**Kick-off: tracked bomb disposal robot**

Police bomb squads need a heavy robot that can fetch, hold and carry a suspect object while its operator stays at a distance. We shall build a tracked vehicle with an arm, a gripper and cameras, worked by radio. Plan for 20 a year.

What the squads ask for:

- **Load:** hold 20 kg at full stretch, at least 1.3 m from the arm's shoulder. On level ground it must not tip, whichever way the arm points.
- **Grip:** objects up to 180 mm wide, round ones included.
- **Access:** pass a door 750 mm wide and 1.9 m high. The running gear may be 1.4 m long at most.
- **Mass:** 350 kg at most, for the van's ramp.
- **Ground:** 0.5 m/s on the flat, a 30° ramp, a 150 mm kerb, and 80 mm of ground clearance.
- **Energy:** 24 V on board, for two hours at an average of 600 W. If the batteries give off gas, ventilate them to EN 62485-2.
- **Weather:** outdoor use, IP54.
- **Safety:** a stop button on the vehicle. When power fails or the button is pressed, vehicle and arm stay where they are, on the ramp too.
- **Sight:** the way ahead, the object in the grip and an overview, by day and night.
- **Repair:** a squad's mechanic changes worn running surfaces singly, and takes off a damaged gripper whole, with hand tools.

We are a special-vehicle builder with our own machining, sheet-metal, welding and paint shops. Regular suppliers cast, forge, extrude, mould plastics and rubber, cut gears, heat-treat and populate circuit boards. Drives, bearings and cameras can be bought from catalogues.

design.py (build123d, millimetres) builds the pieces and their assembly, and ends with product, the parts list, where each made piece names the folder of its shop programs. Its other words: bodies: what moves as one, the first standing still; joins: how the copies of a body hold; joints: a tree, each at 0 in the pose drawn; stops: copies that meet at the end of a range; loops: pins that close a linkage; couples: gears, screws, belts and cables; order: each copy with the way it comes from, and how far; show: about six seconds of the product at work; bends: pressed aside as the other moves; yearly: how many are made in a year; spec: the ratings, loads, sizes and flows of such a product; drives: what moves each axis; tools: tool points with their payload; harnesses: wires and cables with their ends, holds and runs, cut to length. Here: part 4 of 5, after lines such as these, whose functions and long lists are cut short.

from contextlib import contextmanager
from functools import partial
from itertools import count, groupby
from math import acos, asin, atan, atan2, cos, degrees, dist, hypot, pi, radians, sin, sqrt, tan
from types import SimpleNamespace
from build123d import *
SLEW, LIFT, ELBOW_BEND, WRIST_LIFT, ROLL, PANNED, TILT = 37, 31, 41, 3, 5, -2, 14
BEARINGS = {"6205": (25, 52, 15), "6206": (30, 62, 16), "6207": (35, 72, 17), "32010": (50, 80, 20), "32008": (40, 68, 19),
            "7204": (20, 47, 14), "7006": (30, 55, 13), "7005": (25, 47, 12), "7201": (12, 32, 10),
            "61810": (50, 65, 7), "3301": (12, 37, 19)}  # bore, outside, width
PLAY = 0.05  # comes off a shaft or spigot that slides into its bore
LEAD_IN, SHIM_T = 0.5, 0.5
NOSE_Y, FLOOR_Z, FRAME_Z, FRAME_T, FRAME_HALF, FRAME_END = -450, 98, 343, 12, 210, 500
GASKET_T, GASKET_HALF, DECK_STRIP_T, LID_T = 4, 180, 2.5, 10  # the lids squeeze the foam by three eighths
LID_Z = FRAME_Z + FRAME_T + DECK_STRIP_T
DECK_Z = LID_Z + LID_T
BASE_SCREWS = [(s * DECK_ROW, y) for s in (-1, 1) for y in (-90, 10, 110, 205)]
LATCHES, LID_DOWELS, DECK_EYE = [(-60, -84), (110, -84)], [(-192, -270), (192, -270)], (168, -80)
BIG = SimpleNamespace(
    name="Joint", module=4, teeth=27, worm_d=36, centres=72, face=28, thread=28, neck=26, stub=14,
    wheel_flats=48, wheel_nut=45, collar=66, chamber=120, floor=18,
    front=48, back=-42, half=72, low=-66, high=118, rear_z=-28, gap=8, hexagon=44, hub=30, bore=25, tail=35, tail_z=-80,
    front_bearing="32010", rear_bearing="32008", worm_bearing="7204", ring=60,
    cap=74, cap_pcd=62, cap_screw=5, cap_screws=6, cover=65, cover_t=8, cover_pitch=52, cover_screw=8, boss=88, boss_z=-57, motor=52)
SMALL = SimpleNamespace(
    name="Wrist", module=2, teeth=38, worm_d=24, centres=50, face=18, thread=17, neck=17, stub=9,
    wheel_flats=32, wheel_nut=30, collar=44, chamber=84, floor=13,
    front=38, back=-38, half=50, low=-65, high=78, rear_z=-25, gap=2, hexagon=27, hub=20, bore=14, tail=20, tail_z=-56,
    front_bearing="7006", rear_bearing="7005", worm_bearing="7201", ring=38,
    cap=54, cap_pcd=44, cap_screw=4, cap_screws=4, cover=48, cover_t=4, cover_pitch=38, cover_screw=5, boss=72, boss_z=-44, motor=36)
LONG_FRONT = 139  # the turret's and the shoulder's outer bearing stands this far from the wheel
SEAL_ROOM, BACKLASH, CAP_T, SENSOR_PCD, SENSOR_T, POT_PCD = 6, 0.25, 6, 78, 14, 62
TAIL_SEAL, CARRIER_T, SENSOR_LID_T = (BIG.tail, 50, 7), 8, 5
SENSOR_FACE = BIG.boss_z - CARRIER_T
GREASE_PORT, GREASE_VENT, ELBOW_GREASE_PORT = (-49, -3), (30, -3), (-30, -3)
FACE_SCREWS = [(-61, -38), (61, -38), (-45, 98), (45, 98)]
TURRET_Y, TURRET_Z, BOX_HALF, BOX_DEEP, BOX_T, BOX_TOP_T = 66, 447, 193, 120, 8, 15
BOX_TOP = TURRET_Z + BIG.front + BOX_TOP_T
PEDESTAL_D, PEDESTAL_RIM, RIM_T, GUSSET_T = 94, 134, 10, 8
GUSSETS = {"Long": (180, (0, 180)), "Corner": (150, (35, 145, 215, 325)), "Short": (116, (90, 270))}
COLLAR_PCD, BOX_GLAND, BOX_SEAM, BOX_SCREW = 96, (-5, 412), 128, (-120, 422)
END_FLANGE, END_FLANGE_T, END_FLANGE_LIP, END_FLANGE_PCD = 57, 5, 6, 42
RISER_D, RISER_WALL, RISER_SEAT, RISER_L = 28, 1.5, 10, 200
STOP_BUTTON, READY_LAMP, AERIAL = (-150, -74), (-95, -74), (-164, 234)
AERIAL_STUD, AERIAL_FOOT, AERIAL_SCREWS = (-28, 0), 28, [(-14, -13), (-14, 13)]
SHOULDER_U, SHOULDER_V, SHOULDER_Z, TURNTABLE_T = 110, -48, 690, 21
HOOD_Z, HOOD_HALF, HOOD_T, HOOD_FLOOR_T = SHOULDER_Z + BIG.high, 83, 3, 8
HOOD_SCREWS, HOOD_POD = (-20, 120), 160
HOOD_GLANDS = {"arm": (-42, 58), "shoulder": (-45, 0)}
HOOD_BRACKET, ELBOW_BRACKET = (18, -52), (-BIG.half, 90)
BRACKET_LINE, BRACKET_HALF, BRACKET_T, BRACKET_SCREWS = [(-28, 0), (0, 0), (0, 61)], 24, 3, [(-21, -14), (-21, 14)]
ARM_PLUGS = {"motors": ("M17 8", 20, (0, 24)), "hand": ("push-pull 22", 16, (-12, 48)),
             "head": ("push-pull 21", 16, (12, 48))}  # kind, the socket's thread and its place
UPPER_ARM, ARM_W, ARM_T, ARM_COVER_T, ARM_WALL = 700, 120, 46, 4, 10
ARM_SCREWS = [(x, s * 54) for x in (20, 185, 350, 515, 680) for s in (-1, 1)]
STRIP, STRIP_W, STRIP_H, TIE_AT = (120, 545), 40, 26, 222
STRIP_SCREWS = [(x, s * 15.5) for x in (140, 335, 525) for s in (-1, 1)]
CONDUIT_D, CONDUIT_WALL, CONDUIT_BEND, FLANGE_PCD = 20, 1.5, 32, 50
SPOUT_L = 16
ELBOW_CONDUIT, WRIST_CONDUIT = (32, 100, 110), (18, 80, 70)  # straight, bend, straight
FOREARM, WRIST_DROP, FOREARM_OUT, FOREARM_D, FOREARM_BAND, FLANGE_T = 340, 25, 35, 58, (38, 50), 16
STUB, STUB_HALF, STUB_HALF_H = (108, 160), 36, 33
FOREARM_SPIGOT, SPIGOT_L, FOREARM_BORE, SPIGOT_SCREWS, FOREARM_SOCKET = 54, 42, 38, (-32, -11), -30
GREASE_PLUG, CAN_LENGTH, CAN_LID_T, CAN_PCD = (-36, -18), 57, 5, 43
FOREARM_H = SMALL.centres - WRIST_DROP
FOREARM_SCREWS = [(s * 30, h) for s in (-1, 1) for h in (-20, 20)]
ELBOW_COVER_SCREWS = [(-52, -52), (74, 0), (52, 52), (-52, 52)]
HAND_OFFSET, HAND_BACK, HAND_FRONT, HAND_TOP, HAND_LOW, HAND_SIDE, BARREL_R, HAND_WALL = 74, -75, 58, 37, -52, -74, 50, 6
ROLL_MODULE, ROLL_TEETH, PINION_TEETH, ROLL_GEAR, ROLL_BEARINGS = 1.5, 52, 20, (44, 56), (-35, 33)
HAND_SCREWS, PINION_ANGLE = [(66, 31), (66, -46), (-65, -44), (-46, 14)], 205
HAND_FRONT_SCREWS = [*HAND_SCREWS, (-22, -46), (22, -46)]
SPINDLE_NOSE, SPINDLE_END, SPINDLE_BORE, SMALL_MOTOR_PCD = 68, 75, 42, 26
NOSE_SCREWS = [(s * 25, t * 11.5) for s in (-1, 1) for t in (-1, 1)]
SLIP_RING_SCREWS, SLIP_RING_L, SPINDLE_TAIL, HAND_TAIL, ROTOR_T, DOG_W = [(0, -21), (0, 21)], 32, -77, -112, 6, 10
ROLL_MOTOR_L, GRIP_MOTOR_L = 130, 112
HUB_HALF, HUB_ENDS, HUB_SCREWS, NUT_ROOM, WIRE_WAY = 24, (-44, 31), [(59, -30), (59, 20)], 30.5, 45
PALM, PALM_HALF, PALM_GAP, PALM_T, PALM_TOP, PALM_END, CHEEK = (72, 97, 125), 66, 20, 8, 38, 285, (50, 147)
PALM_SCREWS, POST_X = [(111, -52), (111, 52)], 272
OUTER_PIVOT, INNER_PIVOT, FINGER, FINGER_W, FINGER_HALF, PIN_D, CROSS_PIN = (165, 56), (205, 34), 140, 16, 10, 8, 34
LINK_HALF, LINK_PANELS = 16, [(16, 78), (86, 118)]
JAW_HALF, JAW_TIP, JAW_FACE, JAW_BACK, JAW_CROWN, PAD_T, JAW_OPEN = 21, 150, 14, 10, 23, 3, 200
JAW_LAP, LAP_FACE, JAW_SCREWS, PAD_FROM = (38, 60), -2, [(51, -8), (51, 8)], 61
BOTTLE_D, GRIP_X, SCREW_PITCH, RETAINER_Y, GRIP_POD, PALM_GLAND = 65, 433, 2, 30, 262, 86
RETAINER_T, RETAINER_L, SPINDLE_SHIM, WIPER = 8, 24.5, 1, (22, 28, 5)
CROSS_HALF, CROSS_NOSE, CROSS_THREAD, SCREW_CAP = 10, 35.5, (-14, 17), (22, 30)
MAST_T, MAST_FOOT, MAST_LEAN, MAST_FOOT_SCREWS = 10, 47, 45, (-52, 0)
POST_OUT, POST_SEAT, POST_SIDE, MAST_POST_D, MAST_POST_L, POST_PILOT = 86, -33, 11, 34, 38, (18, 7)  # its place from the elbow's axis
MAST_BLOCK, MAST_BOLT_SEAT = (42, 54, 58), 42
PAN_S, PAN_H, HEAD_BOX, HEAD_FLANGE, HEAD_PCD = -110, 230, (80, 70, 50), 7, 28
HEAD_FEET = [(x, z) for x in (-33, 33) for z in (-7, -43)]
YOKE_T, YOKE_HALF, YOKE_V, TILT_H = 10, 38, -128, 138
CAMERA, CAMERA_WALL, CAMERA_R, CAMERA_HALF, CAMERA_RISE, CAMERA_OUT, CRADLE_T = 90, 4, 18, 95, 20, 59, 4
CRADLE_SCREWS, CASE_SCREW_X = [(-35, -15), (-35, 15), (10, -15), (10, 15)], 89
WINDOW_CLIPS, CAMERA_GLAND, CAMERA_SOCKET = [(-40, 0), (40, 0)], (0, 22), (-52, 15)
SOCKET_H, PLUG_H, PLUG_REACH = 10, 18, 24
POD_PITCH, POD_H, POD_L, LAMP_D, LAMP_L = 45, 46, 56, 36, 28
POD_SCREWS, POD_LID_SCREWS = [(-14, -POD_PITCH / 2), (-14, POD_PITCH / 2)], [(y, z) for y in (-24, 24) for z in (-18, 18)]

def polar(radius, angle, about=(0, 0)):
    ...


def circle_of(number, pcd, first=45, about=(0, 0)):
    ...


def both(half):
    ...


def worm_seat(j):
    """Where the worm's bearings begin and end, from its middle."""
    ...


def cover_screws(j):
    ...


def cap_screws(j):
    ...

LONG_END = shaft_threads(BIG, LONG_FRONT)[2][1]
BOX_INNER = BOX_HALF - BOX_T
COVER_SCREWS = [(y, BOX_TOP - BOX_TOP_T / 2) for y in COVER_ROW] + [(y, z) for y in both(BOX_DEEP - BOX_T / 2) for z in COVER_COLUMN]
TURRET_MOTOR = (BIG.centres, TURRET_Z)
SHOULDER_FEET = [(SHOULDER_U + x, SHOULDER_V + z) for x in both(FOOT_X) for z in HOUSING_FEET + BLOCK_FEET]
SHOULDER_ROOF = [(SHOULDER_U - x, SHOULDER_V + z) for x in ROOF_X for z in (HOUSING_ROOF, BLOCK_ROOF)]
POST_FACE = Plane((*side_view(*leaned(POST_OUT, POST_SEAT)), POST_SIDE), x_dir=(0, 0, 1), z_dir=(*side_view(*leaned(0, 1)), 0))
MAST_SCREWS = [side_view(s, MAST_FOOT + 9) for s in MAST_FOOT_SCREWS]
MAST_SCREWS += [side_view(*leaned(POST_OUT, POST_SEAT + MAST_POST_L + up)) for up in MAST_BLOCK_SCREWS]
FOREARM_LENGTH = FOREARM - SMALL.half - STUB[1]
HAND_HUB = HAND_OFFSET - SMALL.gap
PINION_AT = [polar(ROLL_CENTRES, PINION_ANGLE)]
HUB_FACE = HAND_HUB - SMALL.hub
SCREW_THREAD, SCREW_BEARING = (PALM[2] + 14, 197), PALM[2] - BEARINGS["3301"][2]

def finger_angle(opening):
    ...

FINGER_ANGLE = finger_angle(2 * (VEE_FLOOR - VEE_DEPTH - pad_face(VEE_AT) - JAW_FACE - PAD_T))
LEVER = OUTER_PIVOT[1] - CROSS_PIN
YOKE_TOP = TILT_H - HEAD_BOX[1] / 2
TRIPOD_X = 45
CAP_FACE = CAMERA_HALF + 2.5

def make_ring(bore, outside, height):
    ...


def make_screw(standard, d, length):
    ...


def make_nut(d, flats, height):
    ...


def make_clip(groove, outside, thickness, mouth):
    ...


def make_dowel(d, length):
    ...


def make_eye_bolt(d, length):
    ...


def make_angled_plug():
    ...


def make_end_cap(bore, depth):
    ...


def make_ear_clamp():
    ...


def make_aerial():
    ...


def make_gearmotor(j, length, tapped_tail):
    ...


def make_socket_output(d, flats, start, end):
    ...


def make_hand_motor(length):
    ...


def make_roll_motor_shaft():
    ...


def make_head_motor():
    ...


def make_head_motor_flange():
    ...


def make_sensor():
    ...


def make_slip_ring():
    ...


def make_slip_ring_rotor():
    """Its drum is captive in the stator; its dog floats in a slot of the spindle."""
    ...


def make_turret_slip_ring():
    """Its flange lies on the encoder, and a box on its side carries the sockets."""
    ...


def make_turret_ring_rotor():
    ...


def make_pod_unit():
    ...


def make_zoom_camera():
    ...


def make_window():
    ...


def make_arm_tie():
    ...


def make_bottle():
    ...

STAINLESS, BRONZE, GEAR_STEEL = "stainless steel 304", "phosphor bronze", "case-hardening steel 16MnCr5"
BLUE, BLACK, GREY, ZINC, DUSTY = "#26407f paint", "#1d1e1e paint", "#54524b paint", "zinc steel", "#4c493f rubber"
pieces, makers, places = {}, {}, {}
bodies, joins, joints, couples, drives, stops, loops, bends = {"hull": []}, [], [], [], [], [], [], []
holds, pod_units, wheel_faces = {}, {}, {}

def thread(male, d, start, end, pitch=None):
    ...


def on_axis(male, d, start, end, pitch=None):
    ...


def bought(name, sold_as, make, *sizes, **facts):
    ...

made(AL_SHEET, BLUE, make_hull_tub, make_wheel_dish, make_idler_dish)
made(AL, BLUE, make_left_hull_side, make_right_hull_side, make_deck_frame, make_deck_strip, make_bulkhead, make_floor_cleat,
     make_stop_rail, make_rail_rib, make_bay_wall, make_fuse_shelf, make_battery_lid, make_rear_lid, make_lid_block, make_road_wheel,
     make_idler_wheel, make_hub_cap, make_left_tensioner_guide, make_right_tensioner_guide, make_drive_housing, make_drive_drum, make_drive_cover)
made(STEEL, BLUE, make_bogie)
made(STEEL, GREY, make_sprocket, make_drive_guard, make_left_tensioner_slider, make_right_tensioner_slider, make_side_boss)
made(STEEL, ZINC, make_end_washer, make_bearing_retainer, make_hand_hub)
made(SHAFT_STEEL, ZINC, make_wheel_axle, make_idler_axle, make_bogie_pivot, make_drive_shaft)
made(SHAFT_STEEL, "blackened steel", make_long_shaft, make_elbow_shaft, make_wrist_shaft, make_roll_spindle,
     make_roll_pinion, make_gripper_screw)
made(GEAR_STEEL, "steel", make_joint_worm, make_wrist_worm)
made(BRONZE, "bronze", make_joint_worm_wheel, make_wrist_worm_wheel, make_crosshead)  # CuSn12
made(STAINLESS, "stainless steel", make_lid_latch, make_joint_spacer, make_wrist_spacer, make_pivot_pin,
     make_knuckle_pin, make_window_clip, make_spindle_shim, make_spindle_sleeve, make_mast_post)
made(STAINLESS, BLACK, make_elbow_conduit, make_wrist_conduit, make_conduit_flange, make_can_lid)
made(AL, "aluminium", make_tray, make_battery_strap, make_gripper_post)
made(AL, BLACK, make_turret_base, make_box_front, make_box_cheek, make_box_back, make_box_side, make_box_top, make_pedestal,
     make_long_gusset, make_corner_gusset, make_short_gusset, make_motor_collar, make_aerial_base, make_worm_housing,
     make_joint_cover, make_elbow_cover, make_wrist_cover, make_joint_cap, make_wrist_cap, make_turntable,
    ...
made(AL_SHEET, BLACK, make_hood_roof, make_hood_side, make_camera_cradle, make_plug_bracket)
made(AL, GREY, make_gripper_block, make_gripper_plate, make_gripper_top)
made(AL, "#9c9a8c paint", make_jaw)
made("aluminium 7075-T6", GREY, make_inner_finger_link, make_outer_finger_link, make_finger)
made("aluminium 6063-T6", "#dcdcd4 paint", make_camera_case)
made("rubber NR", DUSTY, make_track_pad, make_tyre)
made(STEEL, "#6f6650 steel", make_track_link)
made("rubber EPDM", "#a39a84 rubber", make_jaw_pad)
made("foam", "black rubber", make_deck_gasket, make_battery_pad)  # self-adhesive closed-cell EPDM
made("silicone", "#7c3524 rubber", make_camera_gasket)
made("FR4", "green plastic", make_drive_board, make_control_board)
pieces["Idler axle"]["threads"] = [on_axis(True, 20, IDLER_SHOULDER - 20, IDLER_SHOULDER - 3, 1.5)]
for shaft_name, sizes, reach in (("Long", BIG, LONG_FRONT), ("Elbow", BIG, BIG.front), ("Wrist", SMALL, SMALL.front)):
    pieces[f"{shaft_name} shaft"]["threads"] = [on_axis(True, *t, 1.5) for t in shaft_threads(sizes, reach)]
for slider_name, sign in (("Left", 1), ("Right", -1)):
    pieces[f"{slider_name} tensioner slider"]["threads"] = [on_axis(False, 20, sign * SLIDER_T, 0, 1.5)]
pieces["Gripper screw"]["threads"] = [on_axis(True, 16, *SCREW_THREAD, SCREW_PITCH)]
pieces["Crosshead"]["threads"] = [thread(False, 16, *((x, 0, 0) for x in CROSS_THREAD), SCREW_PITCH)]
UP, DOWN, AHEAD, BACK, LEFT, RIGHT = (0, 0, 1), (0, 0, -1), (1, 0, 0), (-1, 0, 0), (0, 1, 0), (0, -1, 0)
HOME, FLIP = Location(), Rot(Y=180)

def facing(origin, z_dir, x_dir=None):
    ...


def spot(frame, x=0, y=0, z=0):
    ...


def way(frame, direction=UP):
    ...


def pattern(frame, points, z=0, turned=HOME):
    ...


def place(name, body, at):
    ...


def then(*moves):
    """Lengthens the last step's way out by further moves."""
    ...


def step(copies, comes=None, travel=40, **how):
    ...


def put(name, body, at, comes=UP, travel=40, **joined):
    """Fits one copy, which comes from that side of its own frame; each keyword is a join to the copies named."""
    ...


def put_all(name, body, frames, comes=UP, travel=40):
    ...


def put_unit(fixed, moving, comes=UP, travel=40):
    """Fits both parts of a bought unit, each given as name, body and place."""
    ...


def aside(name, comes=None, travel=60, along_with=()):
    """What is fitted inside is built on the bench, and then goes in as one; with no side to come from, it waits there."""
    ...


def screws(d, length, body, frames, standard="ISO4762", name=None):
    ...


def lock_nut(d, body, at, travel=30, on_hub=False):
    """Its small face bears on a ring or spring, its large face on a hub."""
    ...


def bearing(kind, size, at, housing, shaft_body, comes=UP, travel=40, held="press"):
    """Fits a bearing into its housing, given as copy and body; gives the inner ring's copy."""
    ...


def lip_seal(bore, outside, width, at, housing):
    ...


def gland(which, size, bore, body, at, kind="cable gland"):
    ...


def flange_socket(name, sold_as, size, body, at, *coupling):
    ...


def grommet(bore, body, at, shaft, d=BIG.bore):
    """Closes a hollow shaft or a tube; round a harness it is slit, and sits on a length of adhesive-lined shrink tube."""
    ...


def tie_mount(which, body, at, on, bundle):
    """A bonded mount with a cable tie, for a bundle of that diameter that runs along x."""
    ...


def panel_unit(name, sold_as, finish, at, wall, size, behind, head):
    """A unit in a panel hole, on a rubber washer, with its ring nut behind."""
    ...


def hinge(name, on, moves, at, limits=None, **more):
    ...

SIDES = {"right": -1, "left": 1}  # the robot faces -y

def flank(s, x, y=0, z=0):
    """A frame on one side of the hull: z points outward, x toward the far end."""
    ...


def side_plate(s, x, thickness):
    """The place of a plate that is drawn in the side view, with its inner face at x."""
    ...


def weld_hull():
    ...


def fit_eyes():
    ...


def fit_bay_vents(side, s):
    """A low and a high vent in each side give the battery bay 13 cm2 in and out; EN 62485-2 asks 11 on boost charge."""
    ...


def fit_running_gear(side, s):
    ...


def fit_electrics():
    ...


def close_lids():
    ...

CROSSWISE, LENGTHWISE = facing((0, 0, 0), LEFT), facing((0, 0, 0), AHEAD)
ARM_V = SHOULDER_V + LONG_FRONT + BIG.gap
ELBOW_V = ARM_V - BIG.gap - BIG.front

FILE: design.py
WRIST_V = ELBOW_V + FOREARM_OUT
TURRET = Pos(0, TURRET_Y) * Rot(Z=270 - SLEW)
UPPER = TURRET * Pos(SHOULDER_U, 0, SHOULDER_Z) * Rot(Y=-LIFT)
ARM_FACE = UPPER * Pos(Y=ARM_V) * CROSSWISE
LOWER = UPPER * Pos(X=UPPER_ARM) * Rot(Y=ELBOW_BEND)
HAND = LOWER * Pos(FOREARM, WRIST_V - SMALL.front - HAND_OFFSET, -WRIST_DROP) * Rot(Y=-WRIST_LIFT)
GRIPPER = HAND * Rot(X=ROLL)
TURRET_GEAR = facing((0, TURRET_Y, TURRET_Z), UP, RIGHT)
SHOULDER_GEAR = TURRET * facing((SHOULDER_U, SHOULDER_V, SHOULDER_Z), LEFT, BACK)
ELBOW_GEAR = LOWER * Pos(Y=ELBOW_V) * CROSSWISE
MAST_SEAT = ELBOW_GEAR * Location(POST_FACE) * Pos(Z=MAST_POST_L)
WRIST_GEAR = LOWER * facing((FOREARM, WRIST_V, -WRIST_DROP), RIGHT)
FOREARM_FOOT = LOWER * Pos(STUB[1], WRIST_V, FOREARM_H) * LENGTHWISE
SENSOR_CAN = WRIST_GEAR * Pos(Z=SMALL.boss_z) * FLIP
PAN = LOWER * Pos(PAN_S, ELBOW_V + BIG.front - MAST_T - HEAD_BOX[1] / 2, PAN_H)
YOKE = PAN * Rot(Z=PANNED) * Pos(Z=HEAD_FLANGE)
TILT_AXIS = YOKE * Pos(0, YOKE_V + HEAD_BOX[2] / 2, TILT_H)
HEAD_CAMERA = TILT_AXIS * Rot(Y=TILT) * Pos(0, HEAD_FLANGE + CAMERA_OUT, CAMERA_RISE)
WRIST_SOCKET = FOREARM_FOOT * facing((-STUB_HALF, 0, FOREARM_SOCKET), BACK)
WRIST_BEND = SENSOR_CAN * Pos(Z=CAN_LENGTH + WRIST_CONDUIT[0]) * Rot(Z=-88)
HEAD_SOCKET = HEAD_CAMERA * facing((*CAMERA_SOCKET, CAMERA / 2), UP, LEFT)
BRACKETS = {"turret": TURRET * Pos(*HOOD_BRACKET, HOOD_Z + HOOD_FLOOR_T) * Rot(Z=180),
            "forearm": ELBOW_GEAR * facing((*ELBOW_BRACKET, BIG.back), DOWN, BACK)}
PODS = {"turret": TURRET * Pos(HOOD_POD, 0, HOOD_Z + HOOD_FLOOR_T + POD_H / 2),
        "gripper": GRIPPER * Pos(GRIP_POD, 0, PALM_TOP + POD_H / 2),
        "camera": HEAD_CAMERA * Pos(CAMERA_HALF, 0, (CAMERA + POD_H) / 2)}
# Gearmotors: watts, rpm, ratio, length, grams; then the joint's rated and peak N m, and its degrees a second.
# The planetary stages pass 70 % of the power, the large worms 55 % and the wrist's 50 %; the brakes hold the arm at rest.
ARM_MOTORS = {"turret": (150, 7000, 130, 126, 1900, 220, 300, 12), "shoulder": (250, 5700, 210, 240, 2700, 640, 800, 6),
              "elbow": (150, 7000, 172, 160, 1950, 270, 360, 9), "wrist": (100, 8000, 105, 148, 850, 140, 200, 12)}


def output_kind(j):
    return "tapered roller bearing" if j is BIG else "angular contact ball bearing"


def fit_worm_gear(joint, j, at, housing, shaft, motor_side=1, sense=1):
    """Fills a housing (copy, body) with its shaft (name, body, place), wheel and worm; gives the shaft and the motor's places."""
    (shaft_name, turning, hub), fixed, worm_body = shaft, housing[1], f"{joint} worm"
    (rear, _, rear_width), worm_seat_d, behind = BEARINGS[j.rear_bearing], BEARINGS[j.worm_bearing][1], hub * Rot(X=180)
    with aside(f"{joint} wheel", way(at, DOWN), 260):
        shaft = put(shaft_name, turning, hub)
        wheel = put(f"{j.name} worm wheel", turning, hub, DOWN, 100)
        lock_nut(j.wheel_nut, turning, behind * Pos(Z=j.face / 2), 80, on_hub=True)
    kind, fixings = ("Elbow", ELBOW_COVER_SCREWS) if joint == "elbow" else (j.name, cover_screws(j))
    cover = put(f"{kind} cover", fixed, at, DOWN, 60)
    screws(j.cover_screw, 20 if j is BIG else 12, fixed, pattern(at, fixings, j.back - j.cover_t, FLIP))
    ring = bearing(output_kind(j), j.rear_bearing, at * Pos(Z=j.rear_z) * FLIP, (cover, fixed), turning, travel=60)
    joins.append([ring, shaft, "press"])
    lock_nut(rear, turning, at * Pos(Z=j.rear_z - rear_width) * FLIP)

    axis = at * facing((0, j.centres, 0), (motor_side, 0, 0), RIGHT)
    x, y, _ = way(at.inverse() * hub, AHEAD)
    meshed = Rot(Z=motor_side * j.teeth * (degrees(atan2(y, x)) - 90))
    screw = place(f"{j.name} worm", worm_body, axis * meshed)
    step([screw], way(axis), 2 * j.half, lead=pi * j.module, at=spot(axis))
    for end in (axis, axis * FLIP):
        ring = bearing("angular contact ball bearing", j.worm_bearing, end * Pos(Z=worm_seat(j)[0]), housing, worm_body)
        joins.append([ring, screw, "press"])
    cap, flange = axis * FLIP * Pos(Z=j.half), axis * Pos(Z=j.half)
    shim = bought(f"{j.name} worm shim", f"shim ring DIN 988 {worm_seat_d - 10}x{worm_seat_d}x{SHIM_T}", make_ring, worm_seat_d - 10,
                  worm_seat_d - 0.2, SHIM_T, material="steel", finish="steel")  # picked to take up the worm's end play
    put(shim, fixed, axis * FLIP * Pos(Z=worm_seat(j)[1]), travel=12)
    put(f"{j.name} cap", fixed, cap, travel=12)
    screws(j.cap_screw, 16, fixed, pattern(cap, cap_screws(j), CAP_T), "ISO10642")
    hinge(worm_body, fixed, worm_body, axis)
    couples.append({"follows": worm_body, "drive": joint, "ratio": sense * motor_side * j.teeth, "between": [screw, wheel]})
    return shaft, (flange, flange * meshed)


def fit_gearmotor(joint, j, frames, body):
    (flange, coupling), (watts, rpm, ratio, length, grams, rated, peak, speed) = frames, ARM_MOTORS[joint]
    sold_as, name = f"planetary DC gear motor 24 V {watts} W {rpm} rpm {ratio}:1 with 0.4 N m brake", f"{joint.capitalize()} gearmotor"
    tail = circle_of(4, END_FLANGE_PCD) if joint == "turret" else []
    taps = {"threads": [thread(False, 4, (*p, length), (*p, length - 9)) for p in tail]} if tail else {}
    case = bought(name, sold_as, make_gearmotor, j, length, tail, grams=grams, finish=BLACK, **taps)
    output = bought(f"{name} output", sold_as, make_socket_output, j.neck, j.stub, -2.5, j.stub + 4, material="steel", finish="steel")
    motor = put_unit((case, body, flange), (output, f"{joint} worm", coupling), travel=70)
    screws(j.cap_screw, 16, body, pattern(flange, cap_screws(j), CAP_T))
    drives.append({"joint": joint, "by": motor, "rated": rated, "peak": peak, "speed": speed, "brake": True})


def fit_output_bearing(j, at, front, housing, shaft, turning):
    _, outside, width = BEARINGS[j.front_bearing]
    ring = bearing(output_kind(j), j.front_bearing, at * Pos(Z=front - SEAL_ROOM - width), housing, turning, travel=90)
    joins.append([ring, shaft, "press"])
    put(f"{j.name} spacer", turning, at * Pos(Z=front - SEAL_ROOM), travel=70)
    lip_seal(j.ring, outside, SEAL_ROOM - 1, at * Pos(Z=front - SEAL_ROOM + 0.5), housing)


def fit_sensor(at, fixed, shaft, turning, lid=None):
    """Seals the shaft's tail, and fits the encoder outside the seal; its screws also hold the slip ring or the spout."""
    boss, face = at * Pos(Z=BIG.boss_z) * FLIP, at * Pos(Z=SENSOR_FACE) * FLIP
    with aside(f"{fixed} tail seal", way(boss), 30):
        lip_seal(*TAIL_SEAL, boss * Pos(Z=CARRIER_T - TAIL_SEAL[2]), (put("Seal carrier", fixed, boss), fixed))
    sold_as, under = f"hollow-shaft absolute encoder 5 V, analogue output, bore {BIG.tail}, sealed IP67", face * Pos(Z=SENSOR_T)
    stator = bought("Joint encoder", sold_as, make_sensor, grams=140, finish=BLACK)
    rotor = bought("Joint encoder hub", sold_as, make_ring, BIG.tail + PLAY, BIG.tail + 12, SENSOR_T - 1, grams=30, finish=BLACK)
    joins.append([put_unit((stator, fixed, face), (rotor, turning, face * Pos(Z=1)), travel=20)[1], shaft, "glue"])
    if lid == "Turret slip ring":
        sold_as = "slip ring, 14 ways 15 A, 43 ways 2 A, 3 video ways 75 ohm, IP54"
        stator = bought(lid, sold_as, make_turret_slip_ring, grams=750, finish="aluminium")
        rotor = bought("Turret slip ring rotor", sold_as, make_turret_ring_rotor, grams=90, finish="steel")
        joins.append([put_unit((stator, fixed, under), (rotor, turning, under), travel=30)[1], shaft, "glue"])
    elif lid:
        put(lid, fixed, under)
    flange = SENSOR_LID_T if lid else 0
    screws(4, 30 + flange, fixed, pattern(face, circle_of(3, SENSOR_PCD, 90), SENSOR_T + flange))


def plug_worm_housing(body, at):
    screws(6, 8, body, [at * facing((-BIG.half, *GREASE_PORT), BACK)], name="Grease plug")
    screws(6, 8, body, [at * facing((GREASE_VENT[0], BIG.low + 0.5, GREASE_VENT[1]), RIGHT)], "ISO4026", "Flush grease plug")


def fit_pod(body, middle, length):
    at, lamp = PODS[body], bought("Lamp", "sealed LED lamp 24 V 5 W, 36 mm", make_pod_unit, grams=35, finish="#eef0ea plastic")
    with aside(f"{body} pod", way(at)):
        pod = put("Pod", body, at)
        pod_units[body] = [put(unit, body, at * Pos(Y=k * POD_PITCH) * LENGTHWISE, glue=pod)
                           for k, unit in zip((-1, 0, 1), (lamp, middle, lamp))]
        put("Pod lid", body, at, BACK)
        back = at * facing((-POD_L - 4, 0, 0), BACK)
        screws(3, 10, body, pattern(back, POD_LID_SCREWS))
        gland(f"{body} pod", 12, {"gripper": 9, "turret": 4, "camera": 3}[body], body, back)
    screws(4, length, body, pattern(at, POD_SCREWS, POD_H / 2 - 1))


bought("Pod camera", "sealed colour camera 24 V 2 W, 36 mm", make_pod_unit, grams=45, finish="#30303c plastic")
bought("Infrared lamp", "sealed infrared lamp 24 V 3 W, 36 mm", make_pod_unit, grams=35, finish="#c0a888 plastic")


def fit_turret_box():
    base = put("Turret base", "hull", Pos(Z=LID_Z))
    walls = [put(name, "hull", facing((0, y, 0), RIGHT), LEFT, weld=base)
             for name, y in (("Box front", TURRET_Y - BOX_DEEP + BOX_T), ("Box back", TURRET_Y + BOX_DEEP))]
    cheek = facing((0, TURRET_Y - BOX_DEEP + BOX_T, 0), RIGHT)
    walls += [put("Box cheek", "hull", at, AHEAD, weld=[base, walls[0]]) for at in (cheek, cheek * Pos(Z=BOX_T) * FLIP)]
    top = put("Box top", "hull", TURRET_GEAR * Pos(Z=BIG.front), weld=walls)
    pedestal = put("Pedestal", "hull", TURRET_GEAR, weld=top)
    for kind, (_, angles) in GUSSETS.items():
        for angle in angles:
            at = Pos(0, TURRET_Y, BOX_TOP) * Rot(Z=angle) * facing((0, GUSSET_T / 2, 0), RIGHT)
            put(f"{kind} gusset", "hull", at, AHEAD, weld=[top, pedestal])
    with aside("turret gear", DOWN, 290):
        housing = put("Worm housing", "hull", TURRET_GEAR), "hull"
        shaft, motor = fit_worm_gear("turret", BIG, TURRET_GEAR, housing, ("Long shaft", "turret", TURRET * Pos(Z=TURRET_Z)))
        fit_sensor(TURRET_GEAR, "hull", shaft, "turret", "Turret slip ring")
        plug_worm_housing("hull", TURRET_GEAR)
    for x, y in FACE_SCREWS:
        screws(10, 30, "hull", [TURRET_GEAR * Pos(x, y, BIG.front + BOX_TOP_T)])
        then([12 * v for v in way(TURRET_GEAR, (x, y, 0))], (0, 0, 90))
    fit_output_bearing(BIG, TURRET_GEAR, LONG_FRONT, (pedestal, "hull"), shaft, "turret")
    fit_gearmotor("turret", BIG, motor, "hull")
    front = facing((0, TURRET_Y - BOX_DEEP, 0), RIGHT)
    collar = put("Motor collar", "hull", front * Pos(*TURRET_MOTOR), travel=100), "hull"
    lip_seal(BIG.motor, 62, 7, front * Pos(*TURRET_MOTOR, 15), collar)
    screws(4, 12, "hull", pattern(front, circle_of(4, COLLAR_PCD, about=TURRET_MOTOR), 4), "ISO10642")
    motor_end = motor[0] * Pos(Z=ARM_MOTORS["turret"][3])
    put("Motor end flange", "hull", motor_end)
    screws(4, 12, "hull", pattern(motor_end, circle_of(4, END_FLANGE_PCD), END_FLANGE_T), "ISO7380")
    screws(4, 8, "hull", [front * Pos(*BOX_SCREW)], "ISO7380")
    gland("box", 12, 5, "hull", front * Pos(*BOX_GLAND))
    panel_unit("Emergency stop button", "emergency stop button 22 mm, 24 V 6 A, two normally closed contacts", "#d02a20 plastic",
               Pos(*STOP_BUTTON, DECK_Z), LID_T, 22, 36, [(28, 0), (28, 8), (20, 8), (20, 13), (34, 13), (34, 21, 2)])
    panel_unit("Ready lamp", "LED indicator 12 mm, 24 V 20 mA", "#30b088 plastic", Pos(*READY_LAMP, DECK_Z), LID_T, 12, 26,
               [(16, 0), (16, 6), (14, 6), (14, 17, 4)])
    for s in (-1, 1):
        put("Box side", "hull", Pos(Y=TURRET_Y) * side_plate(s, BOX_INNER, BOX_T), (0, 0, s))
        screws(4, 16, "hull", [flank(s, BOX_HALF, TURRET_Y + y, z) for y, z in COVER_SCREWS], "ISO7380")
    put(bought("Deck eye", "eye screw M5", make_eye_bolt, 5, 9, material="steel", finish=ZINC, threads=[on_axis(True, 5, 0, -9)]), "hull",
        facing((*DECK_EYE, DECK_Z), UP, LEFT))
    foot = Pos(*AERIAL, DECK_Z)
    put("Aerial base", "hull", foot, glue=base)  # bedded in adhesive sealant, as it covers a hole in the deck
    screws(4, 30, "hull", pattern(foot, AERIAL_SCREWS, 21))
    put(bought("Aerial", "stub antenna on a spring base, M10", make_aerial, grams=90, finish="blackened steel",
               threads=[on_axis(True, 10, 0, -11)]), "hull", foot * Pos(*AERIAL_STUD, AERIAL_FOOT))


def fit_plug_bracket(body):
    put("Plug bracket", body, BRACKETS[body])
    screws(4, 10, body, pattern(BRACKETS[body], BRACKET_SCREWS, BRACKET_T))


def arm_socket(body, which):
    return BRACKETS[body] * facing((-BRACKET_T, *ARM_PLUGS[which][2]), BACK)


def fit_arm_sockets(body):
    """They go into their bracket from behind, with the wires on."""
    for which, (kind, size, _) in ARM_PLUGS.items():
        at, sold_as = arm_socket(body, which), f"panel socket {kind} ways, keyed, IP67, with potting cup"
        flange_socket(f"Arm {which} socket", sold_as, size, body, at)
        put(bought(f"Socket nut M{size}", f"panel nut M{size}x1.5", make_nut, size, size + 4, 4, material="brass",
                   threads=[on_axis(False, size, 0, 4, 1.5)]), body, at * Pos(Z=-BRACKET_T) * FLIP, travel=10)


def fit_shoulder():
    housing = put("Worm housing", "turret", SHOULDER_GEAR), "turret"
    carrier = put("Bearing block", "turret", SHOULDER_GEAR), "turret"
    screws(10, 80, "turret", pattern(SHOULDER_GEAR, FACE_SCREWS, BIG.front + 65))
    hub = UPPER * Pos(Y=SHOULDER_V) * CROSSWISE
    shaft, motor = fit_worm_gear("shoulder", BIG, SHOULDER_GEAR, housing, ("Long shaft", "upper arm", hub))
    fit_output_bearing(BIG, SHOULDER_GEAR, LONG_FRONT, carrier, shaft, "upper arm")
    fit_sensor(SHOULDER_GEAR, "turret", shaft, "upper arm")
    fit_gearmotor("shoulder", BIG, motor, "turret")
    plug_worm_housing("turret", SHOULDER_GEAR)
    table, floor = TURRET * Pos(Z=SHOULDER_Z + BIG.low), TURRET * Pos(Z=HOOD_Z)
    put("Turntable", "turret", table, DOWN)
    screws(10, 25, "turret", pattern(table, SHOULDER_FEET, -11, FLIP))
    put("Hood floor", "turret", floor)
    screws(6, 16, "turret", pattern(floor, SHOULDER_ROOF, HOOD_FLOOR_T))
    gland("shoulder", 12, 7, "turret", floor * Pos(*HOOD_GLANDS["shoulder"]) * FLIP)
    fit_plug_bracket("turret")
    tie_mount("shoulder clip", "turret", SHOULDER_GEAR * facing((BIG.half, 0, -28), AHEAD, UP), housing[0], 3)
    fit_pod("turret", "Pod camera", 50)


def fit_riser():
    foot = TURRET * Pos(Z=TURRET_Z + LONG_END - RISER_SEAT)
    tube = put("Riser tube", "turret", foot, travel=RISER_L, glue="Long shaft-1")
    holds["riser"] = {"by": grommet(15, "turret", foot * Pos(Z=RISER_L), tube), "at": spot(foot, z=RISER_L - 3), "along": list(UP)}
    fit_arm_sockets("turret")


def fit_hood():
    with aside("hood", UP, 130):
        roof = put("Hood roof", "turret", TURRET)
        for v, comes in ((-HOOD_HALF, UP), (HOOD_HALF + HOOD_T, DOWN)):
            put("Hood side", "turret", TURRET * facing((0, v, 0), RIGHT), comes, weld=roof)
    for s in (-1, 1):
        screws(4, 10, "turret", [TURRET * facing((u, s * (HOOD_HALF + HOOD_T), HOOD_Z + HOOD_FLOOR_T / 2), (0, s, 0)) for u in HOOD_SCREWS])


def fit_forearm():
    housing = put("Elbow housing", "forearm", ELBOW_GEAR), "forearm"
    hub = UPPER * Pos(UPPER_ARM, ELBOW_V) * CROSSWISE
    shaft, motor = fit_worm_gear("elbow", BIG, ELBOW_GEAR, housing, ("Elbow shaft", "upper arm", hub), motor_side=-1, sense=-1)
    fit_output_bearing(BIG, ELBOW_GEAR, BIG.front, housing, shaft, "upper arm")
    fit_sensor(ELBOW_GEAR, "forearm", shaft, "upper arm", "Elbow spout")
    fit_gearmotor("elbow", BIG, motor, "forearm")
    screws(6, 8, "forearm", [ELBOW_GEAR * facing((-BIG.half, *ELBOW_GREASE_PORT), BACK)], name="Grease plug")
    fit_plug_bracket("forearm")
    fit_arm_sockets("forearm")
    with aside("wrist gear", way(FOREARM_FOOT), 60):
        fit_wrist()
        put("Forearm", "forearm", FOREARM_FOOT, DOWN, 160)
        screws(6, 25, "forearm", pattern(FOREARM_FOOT, FOREARM_SCREWS, FOREARM_LENGTH - FLANGE_T, FLIP))
    screws(6, 16, "forearm", [FOREARM_FOOT * facing((STUB_HALF, 0, z), AHEAD) for z in SPIGOT_SCREWS], "ISO10642")
    screws(6, 12, "forearm", [FOREARM_FOOT * facing((0, -STUB_HALF_H, z), RIGHT) for z in SPIGOT_SCREWS], "ISO10642")
    flange_socket("Wrist motor socket", "flange socket M12 power, 4 ways, 12 A", 12, "forearm", WRIST_SOCKET)
    tie_mount("elbow clip", "forearm", ELBOW_GEAR * facing((22, 78, BIG.back), DOWN), housing[0], 9)
    tie_mount("belly clip", "forearm", ELBOW_GEAR * facing((55, 100, BIG.back), DOWN), housing[0], 7)
    tie_mount("cover clip", "forearm", ELBOW_GEAR * facing((55, 22, BIG.back - BIG.cover_t), DOWN, LEFT), "Elbow cover-1", 7)
    tie_mount("forearm clip", "forearm", FOREARM_FOOT * facing((22, -STUB_HALF_H, -12), RIGHT, (1, 0, 1)), housing[0], 7)


def fit_mast():
    put("Mast post", "forearm", MAST_SEAT * Pos(Z=-MAST_POST_L), travel=110)
    foot = put("Mast block", "forearm", MAST_SEAT, travel=70)
    screws(10, 100, "forearm", [MAST_SEAT * Pos(Z=MAST_BOLT_SEAT)])
    put("Mast", "forearm", ELBOW_GEAR * Pos(Z=BIG.front - MAST_T))
    screws(6, 20, "forearm", pattern(ELBOW_GEAR, MAST_SCREWS, BIG.front), "ISO10642")
    tie_mount("block clip", "forearm", MAST_SEAT * facing((-MAST_BLOCK[1] / 2, 0, 30), BACK, UP), foot, 7)

def close_conduit(bore, body, at, tube, sizes):
    """Gives the hold that the grommet in its mouth makes."""
    _, bend, last = sizes
    mouth = at * Pos(X=CONDUIT_BEND) * Rot(Y=bend) * Pos(-CONDUIT_BEND, 0, last)
    if sizes is ELBOW_CONDUIT:
        put(bought("Conduit clip", "ear clamp 20 mm, stainless", make_ear_clamp, material=STAINLESS, finish=BLACK), body, mouth * Pos(Z=-9), clamp=tube)
    return {"by": grommet(bore, body, mouth, tube, round(CONDUIT_D - 2 * CONDUIT_WALL)), "at": spot(mouth, z=-3), "along": way(mouth)}


def fit_wrist():
    housing = put("Wrist housing", "forearm", WRIST_GEAR), "forearm"
    hub = WRIST_GEAR * Rot(Z=WRIST_LIFT)
    shaft, motor = fit_worm_gear("wrist", SMALL, WRIST_GEAR, housing, ("Wrist shaft", "hand", hub), motor_side=-1)
    fit_output_bearing(SMALL, WRIST_GEAR, SMALL.front, housing, shaft, "hand")
    fit_gearmotor("wrist", SMALL, motor, "forearm")
    screws(6, 8, "forearm", [WRIST_GEAR * facing((SMALL.half, *GREASE_PLUG), AHEAD)], name="Grease plug")
    with aside("sensor can", way(SENSOR_CAN), 30):
        can = put("Sensor can", "forearm", SENSOR_CAN)
        sold_as, face = "hollow-shaft potentiometer 10k, bore 20", SENSOR_CAN * Pos(Z=1)
        stator = bought("Wrist potentiometer", sold_as, make_ring, SMALL.tail + 6.4, 43.9, 10, grams=18, finish="black plastic")
        rotor = bought("Wrist potentiometer hub", sold_as, make_ring, SMALL.tail + PLAY, SMALL.tail + 6, 10, grams=4, finish="black plastic")
        sensor = put_unit((stator, "forearm", face), (rotor, "hand", face), DOWN)
        joins.extend([[sensor[0], can, "glue"], [sensor[1], shaft, "glue"]])
    screws(4, 12, "forearm", pattern(SENSOR_CAN, circle_of(3, POT_PCD, 90), 4))
    lid = SENSOR_CAN * Pos(Z=CAN_LENGTH)
    with aside("wrist conduit", way(lid), 30):
        plate = put("Can lid", "forearm", lid)
        holds["wrist conduit"] = close_conduit(7, "forearm", WRIST_BEND, put("Wrist conduit", "forearm", WRIST_BEND, weld=plate), WRIST_CONDUIT)
    screws(4, 12, "forearm", pattern(lid, circle_of(3, CAN_PCD, 90), CAN_LID_T), "ISO10642")


ARM_SKIN = ARM_FACE * Pos(Z=ARM_T + ARM_COVER_T)


def close_upper_arm():
    put("Arm cover", "upper arm", ARM_FACE * Pos(Z=ARM_T))
    screws(4, 12, "upper arm", pattern(ARM_SKIN, ARM_SCREWS), "ISO10642")
    for which, x, bundle in (("strip foot", STRIP[0] - 14, 19), ("strip head", STRIP[1] - 40, 12)):
        tie_mount(which, "upper arm", ARM_SKIN * Pos(X=x), "Arm cover-1", bundle)
    # The Arm harness comes from the bench with the conduit threaded on and all six plugs fitted. As the conduit goes in, three plugs
    # pass one by one through the elbow's shaft and three through the hood's floor; gland, grommet, ties and strip then close round it.
    at, spout = ARM_SKIN * Pos(X=UPPER_ARM), ELBOW_GEAR * Pos(Z=SENSOR_FACE - SENSOR_T - SPOUT_L) * FLIP
    with aside("elbow conduit", way(at)):
        flange = put("Conduit flange", "upper arm", at)
        bend = at * Pos(Z=4) * Rot(Z=180)
        holds["conduit"] = close_conduit(13, "upper arm", bend, put("Elbow conduit", "upper arm", bend, weld=flange), ELBOW_CONDUIT)
    screws(4, 10, "upper arm", pattern(at, circle_of(3, FLANGE_PCD, 0), 4))
    holds["spout"] = {"by": grommet(13, "forearm", spout, "Elbow spout-1"), "at": spot(spout, z=-3), "along": way(spout)}
    gland("arm", 25, 20, "turret", TURRET * Pos(*HOOD_GLANDS["arm"], HOOD_Z) * FLIP, "split cable gland")
    put("Cable strip", "upper arm", ARM_SKIN)
    screws(4, 30, "upper arm", pattern(ARM_SKIN, STRIP_SCREWS, STRIP_H))
    tie = place(bought("Arm tie", "cable tie 10x450, white", make_arm_tie, material="PA6", finish="white plastic", flexible=True),
                "upper arm", ARM_FACE)
    step([tie], in_place="tied")
    joins.append([tie, "Upper arm-1", "tie"])


ROLL_MOTOR = HAND * Pos(ROLL_BEARINGS[1] + BEARINGS["61810"][2] - 5, *PINION_AT[0]) * LENGTHWISE
GRIP_MOTOR = GRIPPER * Pos(X=SPINDLE_END) * LENGTHWISE


def fit_hand_motor(name, sold_as, length, at, body, output):
    taps = [thread(False, 3, (*p, 0), (*p, -7)) for p in circle_of(4, SMALL_MOTOR_PCD)]
    bought(name, sold_as, make_hand_motor, length, grams=480, finish="steel", threads=taps)
    motor = put_unit((name, body, at), output, DOWN, 140)
    screws(3, 10, body, pattern(at, circle_of(4, SMALL_MOTOR_PCD), 5))
    return motor


def fit_hand():
    axis, spindle_at = HAND * LENGTHWISE, GRIPPER * LENGTHWISE
    housing = put("Roll housing", "hand", HAND, RIGHT), "hand"
    for which, at in (("hand clip", facing((-66, HAND_HUB - HAND_WALL, -8), RIGHT, UP)), ("hand plug", facing((-66, 16, HAND_LOW + HAND_WALL), UP, LEFT))):
        tie_mount(which, "hand", HAND * at, housing[0], 7)
        then([40 * v for v in way(HAND, BACK)])
    pinion_at = axis * Pos(*PINION_AT[0]) * Rot(Z=PINION_ANGLE + (180 + (PINION_ANGLE - ROLL) * ROLL_TEETH) / PINION_TEETH)
    sold_as = "planetary DC gear motor 24 V 60 W 9000 rpm 345:1 with 0.2 N m brake and encoder"
    output = bought("Roll gearmotor shaft", sold_as, make_roll_motor_shaft, grams=30, finish="steel")
    motor = fit_hand_motor("Roll gearmotor", sold_as, ROLL_MOTOR_L, ROLL_MOTOR, "hand",
                           (output, "roll pinion", pinion_at * Pos(Z=ROLL_GEAR[0] - 9)))
    pinion = put("Roll pinion", "roll pinion", pinion_at, glue=motor[1])  # keyed, and held on by retaining compound
    kind, front = "thin-section ball bearing, clearance C3,", axis * Pos(Z=ROLL_BEARINGS[1])
    with aside("roll spindle", way(axis), 150):
        spindle = put("Roll spindle", "gripper", spindle_at)
        joins.append([bearing(kind, "61810", front, housing, "gripper", DOWN, 125, "glue"), spindle, "press"])
        put("Spindle sleeve", "gripper", front * FLIP, travel=120)
    bearing(kind, "61810", axis * Pos(Z=ROLL_BEARINGS[0]), housing, "gripper", DOWN, 60, "glue")
    tail = spindle_at * Pos(Z=ROLL_BEARINGS[0]) * FLIP
    put("Spindle shim", "gripper", tail, travel=50)
    lock_nut(50, "gripper", tail * Pos(Z=SPINDLE_SHIM), 50)
    cover = put("Roll front cover", "hand", HAND, AHEAD)
    screws(4, 16, "hand", pattern(axis, HAND_FRONT_SCREWS, HAND_FRONT + 6))
    lip_seal(SPINDLE_NOSE, 80, 6, axis * Pos(Z=HAND_FRONT + 4), (cover, "hand"))
    hinge("wrist roll", "hand", "gripper", axis)
    hinge("roll pinion", "hand", "roll pinion", ROLL_MOTOR)
    couples.append({"follows": "roll pinion", "drive": "wrist roll", "ratio": -ROLL_TEETH / PINION_TEETH, "between": [pinion, spindle]})
    drives.append({"joint": "wrist roll", "by": motor, "rated": 20, "peak": 30, "speed": 60, "brake": True})


HAND_END = HAND * LENGTHWISE * Pos(Z=HAND_TAIL)


def fit_slip_ring():
    """The gripper's two leads hang out of the spindle's tail, and are plugged into the slip ring's rotor before that goes in."""
    sold_as = "capsule slip ring, 2 ways 5 A, 8 ways 2 A, 1 video way 75 ohm"
    stator = bought("Slip ring", sold_as, make_slip_ring, grams=55, finish="black plastic",
                    threads=[thread(False, 3, (*p, 0), (*p, 6)) for p in SLIP_RING_SCREWS])
    rotor = bought("Slip ring rotor", sold_as, make_slip_ring_rotor, grams=15, finish="black plastic")
    put_unit((stator, "hand", HAND_END), (rotor, "gripper", HAND_END * Rot(Z=ROLL)), DOWN, 45)


def mount_hand():
    """The hand is built on the bench. Under its rear cover lie the two screws and the one plug by which it comes off whole."""
    put("Hand hub", "hand", HAND, RIGHT)
    lock_nut(BEARINGS[SMALL.rear_bearing][0], "hand", HAND * facing((0, HUB_FACE, 0), RIGHT), on_hub=True)
    with aside("hand", way(HAND, RIGHT), 40):
        fit_hand()
        fit_gripper()
        fit_slip_ring()
    screws(8, 25, "hand", pattern(HAND * LENGTHWISE, HUB_SCREWS, ROLL_BEARINGS[0], FLIP))
    then([40 * v for v in way(HAND, BACK)])
    put("Roll rear cover", "hand", HAND, BACK, 45)
    then([200 * v for v in way(HAND, RIGHT)])
    screws(3, 10, "hand", pattern(HAND_END, SLIP_RING_SCREWS, -4, FLIP))
    screws(4, 50, "hand", pattern(HAND_END, HAND_SCREWS, -4, FLIP))
    then([200 * v for v in way(HAND, RIGHT)])


def fit_pin(name, grip, body, at):
    pin = put(name, body, at * Pos(Z=grip / 2), travel=grip + 6)
    clip = bought("E-clip", "DIN6799 6", make_clip, 6, 12, 0.7, 5.2, flexible=True)
    put(clip, body, at * Pos(Z=-grip / 2 - 0.92), BACK, 12, snap=pin)


def crosshead_travel(opening):
    return round(LEVER * tan(radians(finger_angle(opening) - FINGER_ANGLE)), 2)


def fit_gripper():
    axis, nut_at = GRIPPER * LENGTHWISE, GRIPPER * Pos(X=OUTER_PIVOT[0])
    with aside("gripper drive", way(axis), 125):
        palm = put("Gripper block", "gripper", GRIPPER), "gripper"
        sold_as = "planetary DC gear motor 24 V 60 W 9000 rpm 150:1 with encoder"
        output = bought("Grip gearmotor output", sold_as, make_socket_output, 14, 8, -11, 4, grams=12, finish="steel")
        motor = fit_hand_motor("Grip gearmotor", sold_as, GRIP_MOTOR_L, GRIP_MOTOR, "gripper", (output, "grip screw", GRIP_MOTOR))
        with aside("grip screw", way(axis), 70):
            screw = put("Gripper screw", "grip screw", axis)
            ring = bearing("shielded double-row angular contact bearing", "3301", axis * Pos(Z=SCREW_BEARING), palm, "grip screw", DOWN, 70)
            joins.append([ring, screw, "press"])
            lock_nut(12, "grip screw", axis * Pos(Z=SCREW_BEARING) * FLIP, 50)
    screws(6, 30, "gripper", pattern(axis, NOSE_SCREWS, SPINDLE_END + 20))
    with aside("retainer", way(axis), 80):
        retainer = put("Bearing retainer", "gripper", axis * Pos(Z=PALM[2]))
        put(bought("Crosshead wiper", "double-lip rod wiper 22x28x5 NBR, metal-cased", make_ring, *WIPER, material="rubber NBR",
                   finish="black rubber"), "gripper", axis * Pos(Z=PALM[2] + RETAINER_L - WIPER[2]), press=retainer)
    screws(6, 20, "gripper", pattern(axis, [(y, 0) for y in both(RETAINER_Y)], PALM[2] + RETAINER_T))
    crosshead = put("Crosshead", "crosshead", nut_at, AHEAD, 70)
    put(bought("Screw cap", "push-on end cap 22x30 NBR", make_end_cap, *SCREW_CAP, material="rubber NBR", finish="black rubber"),
        "crosshead", nut_at * LENGTHWISE * Pos(Z=CROSS_HALF), glue=crosshead)
    for y in both(CROSS_PIN):
        put(bought("Crosshead pin", "ISO2338 8x36", make_dowel, PIN_D, 36), "crosshead", nut_at * Pos(0, y, -18), press=crosshead)
    fixings = PALM_SCREWS + [(POST_X, 0)]
    faces = [GRIPPER * Rot(X=180) * Pos(Z=PALM_GAP), GRIPPER * Pos(Z=PALM_GAP)]
    put("Gripper plate", "gripper", faces[0])
    put("Gripper post", "gripper", GRIPPER * Pos(X=POST_X))
    screws(6, 20, "gripper", pattern(faces[0], fixings, PALM_T), "ISO10642")
    links = {(side, link): half * Pos(*pivot) * Rot(Z=FINGER_ANGLE) for side, half in (("left", GRIPPER), ("right", GRIPPER * Rot(X=180)))
             for link, pivot in (("outer", OUTER_PIVOT), ("inner", INNER_PIVOT))}
    for (side, link), at in links.items():
        put(f"{link.capitalize()} finger link", f"{side} {link} link", at,
            (*polar(1, 90 - FINGER_ANGLE), 0) if link == "outer" else AHEAD, 110)
        hinge(f"{side} {link} link", "gripper", f"{side} {link} link", at)
    put("Gripper top", "gripper", faces[1])
    screws(6, 20, "gripper", pattern(faces[1], fixings, PALM_T))
    upright = lambda at: Location(at.position, GRIPPER.orientation)
    for side, s in SIDES.items():
        outer, inner = links[side, "outer"], links[side, "inner"]
        jaw_at = inner * Pos(X=FINGER) * Rot(Z=-FINGER_ANGLE)
        with aside(f"{side} jaw", way(axis), 80):
            put("Finger", f"{side} jaw", jaw_at)
            jaw = put("Jaw", f"{side} jaw", jaw_at, LEFT)
            screws(6, 16, f"{side} jaw", [jaw_at * facing((x, LAP_FACE + 6, z), LEFT) for x, z in JAW_SCREWS])
            put("Jaw pad", f"{side} jaw", jaw_at, RIGHT, glue=jaw)
        for link in (outer, inner):
            fit_pin("Pivot pin", 2 * (PALM_GAP + PALM_T), "gripper", upright(link))
            fit_pin("Knuckle pin", 2 * LINK_HALF, f"{side} jaw", upright(link * Pos(X=FINGER)))
        hinge(f"{side} jaw", f"{side} outer link", f"{side} jaw", outer * Pos(X=FINGER))
        loops.append({"between": [f"{side} jaw", f"{side} inner link"], "at": spot(jaw_at), "axis": way(GRIPPER)})
        loops.append({"between": [f"{side} outer link", "crosshead"], "type": "slot", "at": spot(nut_at, 0, s * CROSS_PIN),
                      "axis": way(GRIPPER), "along": way(GRIPPER, LEFT)})
    fit_pod("gripper", "Pod camera", 55)
    gland("palm", 12, 9, "gripper", GRIPPER * Pos(PALM_GLAND, 0, PALM_TOP))
    hinge("grip", "gripper", "grip screw", axis * Pos(Z=SCREW_BEARING), (grip_turn(JAW_OPEN), grip_turn(0)))
    joints.append({"name": "crosshead", "type": "slide", "on": "gripper", "moves": "crosshead", "at": spot(nut_at), "axis": way(axis)})
    couples.append({"follows": "crosshead", "drive": "grip", "ratio": -SCREW_PITCH / 360, "between": [crosshead, screw]})
    drives.append({"joint": "grip", "by": motor, "rated": 6, "peak": 9, "speed": 360})


def grip_turn(opening):
    return round(-360 * crosshead_travel(opening) / SCREW_PITCH)


def fit_head_motor(joint, at, body, turned):
    sold_as = "sealed worm gear motor 24 V 10 W 600:1 with potentiometer"
    feet = [thread(False, 5, (x, HEAD_BOX[1] / 2, z), (x, HEAD_BOX[1] / 2 - 13, z)) for x, z in HEAD_FEET]
    taps = [thread(False, 5, (*p, HEAD_FLANGE), (*p, 0.5)) for p in circle_of(4, HEAD_PCD)]
    case = bought("Head gearmotor", sold_as, make_head_motor, grams=720, finish=BLACK, threads=feet)
    flange = bought("Head gearmotor flange", sold_as, make_head_motor_flange, grams=90, finish="steel", threads=taps)
    motor = put_unit((case, body, at), (flange, *turned), RIGHT)
    screws(5, 20, body, [at * facing((x, HEAD_BOX[1] / 2 + MAST_T, z), LEFT) for x, z in HEAD_FEET])
    then([200 * v for v in way(at, AHEAD)])
    drives.append({"joint": joint, "by": motor, "rated": 5, "peak": 8, "speed": 30 if joint == "pan" else 20})


def fit_camera():
    at = HEAD_CAMERA
    put("Camera case", "camera", at)
    put(bought("Zoom camera", "zoom block camera 24 V 5 W", make_zoom_camera, grams=320, finish="#8a8878 plastic",
               threads=[thread(False, 6.35, (TRIPOD_X, 0, CAMERA_WALL - CAMERA / 2), (TRIPOD_X, 0, -30), 1.27)]), "camera", at, AHEAD, 140)
    flange_socket("Camera socket", "flange socket M12, 8 ways, 2 A, with leads", 12, "camera", HEAD_SOCKET, on_axis(True, 12, 3, SOCKET_H, 1))
    for end, cap in ((at, "Camera bezel"), (at * Rot(Z=180), "Camera back")):
        put("Camera gasket", "camera", end, AHEAD)
        put(cap, "camera", end, AHEAD)
    for s in (-1, 1):
        screws(3, 10, "camera", [at * facing((x, s * CAMERA / 2, 0), (0, s, 0)) for x in both(CASE_SCREW_X)])
    put(bought("Camera window", "glass pane 68x70x6", make_window, material="glass", finish="clear"), "camera", at, AHEAD,
        glue="Camera bezel-1")
    clips = [at * facing((CAP_FACE + 10, y, z), AHEAD, (0, y, 0)) for y, z in WINDOW_CLIPS]
    put_all("Window clip", "camera", clips)
    screws(3, 8, "camera", [clip * Pos(Z=2) for clip in clips])
    gland("camera", 12, 3, "camera", at * facing((-CAP_FACE - 10, *CAMERA_GLAND), BACK))
    fit_pod("camera", "Infrared lamp", 50)


def fit_head():
    fit_head_motor("pan", PAN, "forearm", ("yoke", PAN * Rot(Z=PANNED)))
    with aside("yoke", way(YOKE)):
        base = put("Yoke base", "yoke", YOKE)
        upright = put("Yoke upright", "yoke", YOKE * Pos(Y=YOKE_V), weld=base)
        put("Yoke top", "yoke", YOKE * Pos(0, YOKE_V, YOKE_TOP - YOKE_T), weld=upright)
    screws(5, 16, "yoke", pattern(YOKE, circle_of(4, HEAD_PCD), YOKE_T))
    for which, v in (("yoke clip", -25), ("yoke end clip", 32)):
        tie_mount(which, "yoke", YOKE * facing((25, v, YOKE_T), UP, LEFT), base, 9)
    tie_mount("upright clip", "yoke", YOKE * facing((-15, YOKE_V + YOKE_T / 2, 45), LEFT, UP), upright, 3)
    tie_mount("mast clip", "forearm", LOWER * facing((-52, ELBOW_V + BIG.front - MAST_T, 160), RIGHT, (1, 0, 1)), "Mast-1", 9)
    flange = TILT_AXIS * Rot(Y=TILT) * CROSSWISE
    fit_head_motor("tilt", TILT_AXIS * CROSSWISE, "yoke", ("camera", flange))
    put("Camera cradle", "camera", HEAD_CAMERA, LEFT)
    screws(5, 10, "camera", pattern(flange, circle_of(4, HEAD_PCD), HEAD_FLANGE + CRADLE_T))
    with aside("camera", way(HEAD_CAMERA), 80):
        fit_camera()
    under = HEAD_CAMERA * Pos(Z=-CAMERA / 2 - CRADLE_T)
    screws(4, 10, "camera", pattern(under, CRADLE_SCREWS, 0, FLIP))
    put(bought("Camera screw", "socket cap screw 1/4-20 x 5/8", make_screw, "ISO4762", 6.35, 16, material="steel",
               threads=[on_axis(True, 6.35, 0, -16, 1.27)]), "camera", under * Pos(X=TRIPOD_X) * FLIP, travel=18)
    put(bought("Camera plug", "angled plug M12, 8 ways, screened", make_angled_plug, grams=30, finish="chrome",
               threads=[on_axis(False, 12, 3.5, SOCKET_H, 1)]), "camera", HEAD_SOCKET)
    hinge("pan", "forearm", "yoke", PAN, (-178 - PANNED, 178 - PANNED))
    hinge("tilt", "yoke", "camera", flange, (-55 - TILT, 55 - TILT))


# ---------------------------------------------------------------- The order of assembly
# Screwed covers, caps and flanges go on with flange sealant, and the gear chambers are packed with grease; neither is drawn
weld_hull()
fit_eyes()
for side_name, side_sign in SIDES.items():
    fit_bay_vents(side_name, side_sign)
    fit_running_gear(side_name, side_sign)
fit_electrics()
put("Deck gasket", "hull", Pos(Z=FRAME_Z + FRAME_T), glue="Deck frame-1")
put_all("Deck strip", "hull", [Pos(Z=FRAME_Z + FRAME_T), Pos(Z=LID_Z) * FLIP])
with aside("turret box", UP, 160):
    fit_turret_box()
screws(6, 25, "hull", pattern(HOME, BASE_SCREWS, DECK_Z))
with aside("shoulder", UP):
    fit_shoulder()
lock_nut(40, "turret", TURRET * Pos(Z=SHOULDER_Z + BIG.low), 15, on_hub=True)
fit_riser()
grommet(0, "upper arm", SHOULDER_GEAR * Pos(Z=BIG.tail_z) * FLIP, "Long shaft-2")
put("Upper arm", "upper arm", ARM_FACE, travel=60)
lock_nut(40, "upper arm", ARM_FACE * Pos(Z=BIG.hub), on_hub=True)
with aside("forearm", way(ARM_FACE, DOWN)):
    fit_forearm()
    fit_mast()
lock_nut(40, "upper arm", ARM_FACE * Pos(UPPER_ARM, 0, BIG.hub), on_hub=True)
close_upper_arm()
# The drive boards end the arm's and the camera's ranges by their sensors; there are no hard stops
hinge("turret", "hull", "turret", TURRET_GEAR, (SLEW - 205, SLEW + 205))  # with its slip ring, a miscounted turn winds nothing up
hinge("shoulder", "turret", "upper arm", SHOULDER_GEAR, (LIFT - 185, LIFT + 45))  # over hull and tracks the controller stops it sooner
hinge("elbow", "upper arm", "forearm", ELBOW_GEAR, (-110 - ELBOW_BEND, 110 - ELBOW_BEND))
hinge("wrist", "forearm", "hand", WRIST_GEAR, (-95 - WRIST_LIFT, 120 - WRIST_LIFT))
mount_hand()
fit_head()
fit_hood()
close_lids()
put(bought("Bottle", "PET drink bottle 0.5 l", make_bottle, grams=30, material="PET", finish="#35c060 plastic", prop=True),
    "bottle", GRIPPER * Pos(X=GRIP_X), travel=130)
# Only the pads' friction holds the bottle
joints.append({"name": "bottle", "type": "slide", "on": "gripper", "moves": "bottle", "at": spot(GRIPPER, GRIP_X),
               "axis": way(GRIPPER), "range": [0, 130], "loose": True})


# ================================================================ Wiring, inside the covers
# Supply: two 12 V 85 Ah batteries, linked in series by the 125 A main fuse. The tracks on a 35 degree slope (2 x 39 A), the arm
# (20 A) and the logic (4 A) take 102 A; every lead that only this fuse guards is 25 mm2. Each rail has a busbar of its own:
#   BAT, from the batteries, on the battery busbar: the isolator, and by 15 A the charging socket
#   ON, from the isolator, on the supply busbar: the main contactor, and by 10 A the control board's +24V, which feeds through
#     resettable fuses the radio (0.5 A), the tracks' brakes (1 A) and each of the three pods (0.5, 0.5 and 0.75 A)
#   VM, from the contactor, on the drive busbar: the track amplifiers, and by the fuse block each axis with its brake (AXES)
# Start: a relay on the control board charges VM through 6.8 ohm and the fuse block's ninth way; within 3 V the contactor closes.
# Stop: the button's first contact cuts the coils of the contactor and of both relays, and the ready lamp. Its second contact, in
# series with the other relay, cuts RUN, which enables the track amplifiers and feeds the tracks' brakes. Until these bite, a diode
# leads what the motors give back from VM to the batteries; without VM the arm's brakes fall in too.
# Each drive board serves two axes. Their lines and the cameras' go by the Trunk to the turret's slip ring, by the Riser to the
# plugs under the hood, by the Arm to the plugs at the elbow, and by the Forearm to elbow, wrist, hand and head. Every plug outside
# the housings is IP67, with a potted boot. The hand's slip ring carries grip and pod.
harnesses = []
HEAVY, FINE, TRACK_AMPS, ARM_AMPS, LOGIC_AMPS = "25 mm2 silicone", "AWG26 PTFE", 39, 20, 4
DRIVE_AMPS = 2 * TRACK_AMPS + ARM_AMPS
MAIN_AMPS = DRIVE_AMPS + LOGIC_AMPS
PAIR, COAX = {"kind": "2x0.14 screened twisted pair, robot cable", "d": 2.4}, {"kind": "coax 75 ohm, fine-stranded", "d": 1.8}
SECTION = {"AWG16": 1.35, "AWG18": 0.85, "AWG20": 0.5, "AWG22": 0.34, "AWG26": 0.14}
PTFE_D = {"AWG16": 2, "AWG18": 1.7, "AWG20": 1.35, "AWG22": 1.15, "AWG26": 0.87}
AXES = {  # board, channel, motor wire, amps at the peak torque (the rated torque takes 70 to 80 %), fuse, what it has
    "turret": (2, 2, "AWG16", 8.5, 10, "brake"), "shoulder": (3, 1, "AWG16", 11.4, 10, "brake"),
    "elbow": (1, 2, "AWG18", 7.7, 7.5, "brake"), "wrist": (4, 1, "AWG18", 6.2, 7.5, "brake"),
    "roll": (4, 2, "AWG22", 2.9, 4, "brake encoder"), "grip": (1, 1, "AWG20", 4.2, 4, "encoder"),
    "pan": (3, 2, "AWG26", 0.8, 2, ""), "tilt": (2, 1, "AWG26", 0.8, 2, "")}
HIGH_CURRENT = 13  # amps of the Mini-Fit Plus HCS contacts in every Mini-Fit housing
pieces["Fuse block"]["bought"] += ", fuses " + ", ".join(f"{amps} A" for amps in (*(axis[4] for axis in AXES.values()), 10))

lines = {}  # the cable, or None for single wires; then for each conductor the board's pin and net, the wire or colour, and the amps
for axis_name, (_, n, size, amps, _, has) in AXES.items():
    lines[f"{axis_name} motor"] = None, [(5, f"MA{n}", f"{size} PTFE red", amps), (8, f"MB{n}", f"{size} PTFE black", amps)]
    if "brake" in has:
        lines[f"{axis_name} motor"][1].extend([(7, f"VB{n}", "AWG22 PTFE orange", 0.25), (4, f"BRAKE{n}", "AWG22 PTFE brown", 0.25)])
    if "encoder" in has:
        lines[f"{axis_name} sensor"] = None, [(1, "+5V", f"{FINE} violet", 0.03), (6, "GND", f"{FINE} blue", 0.03),
                                              (2, f"SA{n}", f"{FINE} white", 0.01), (3, f"SB{n}", f"{FINE} grey", 0.01)]
    else:
        lines[f"{axis_name} sensor"] = PAIR, [(1, "+5V", "violet", 0.03), (2, f"SA{n}", "white", 0.01), (6, "GND", "screen", 0.03)]
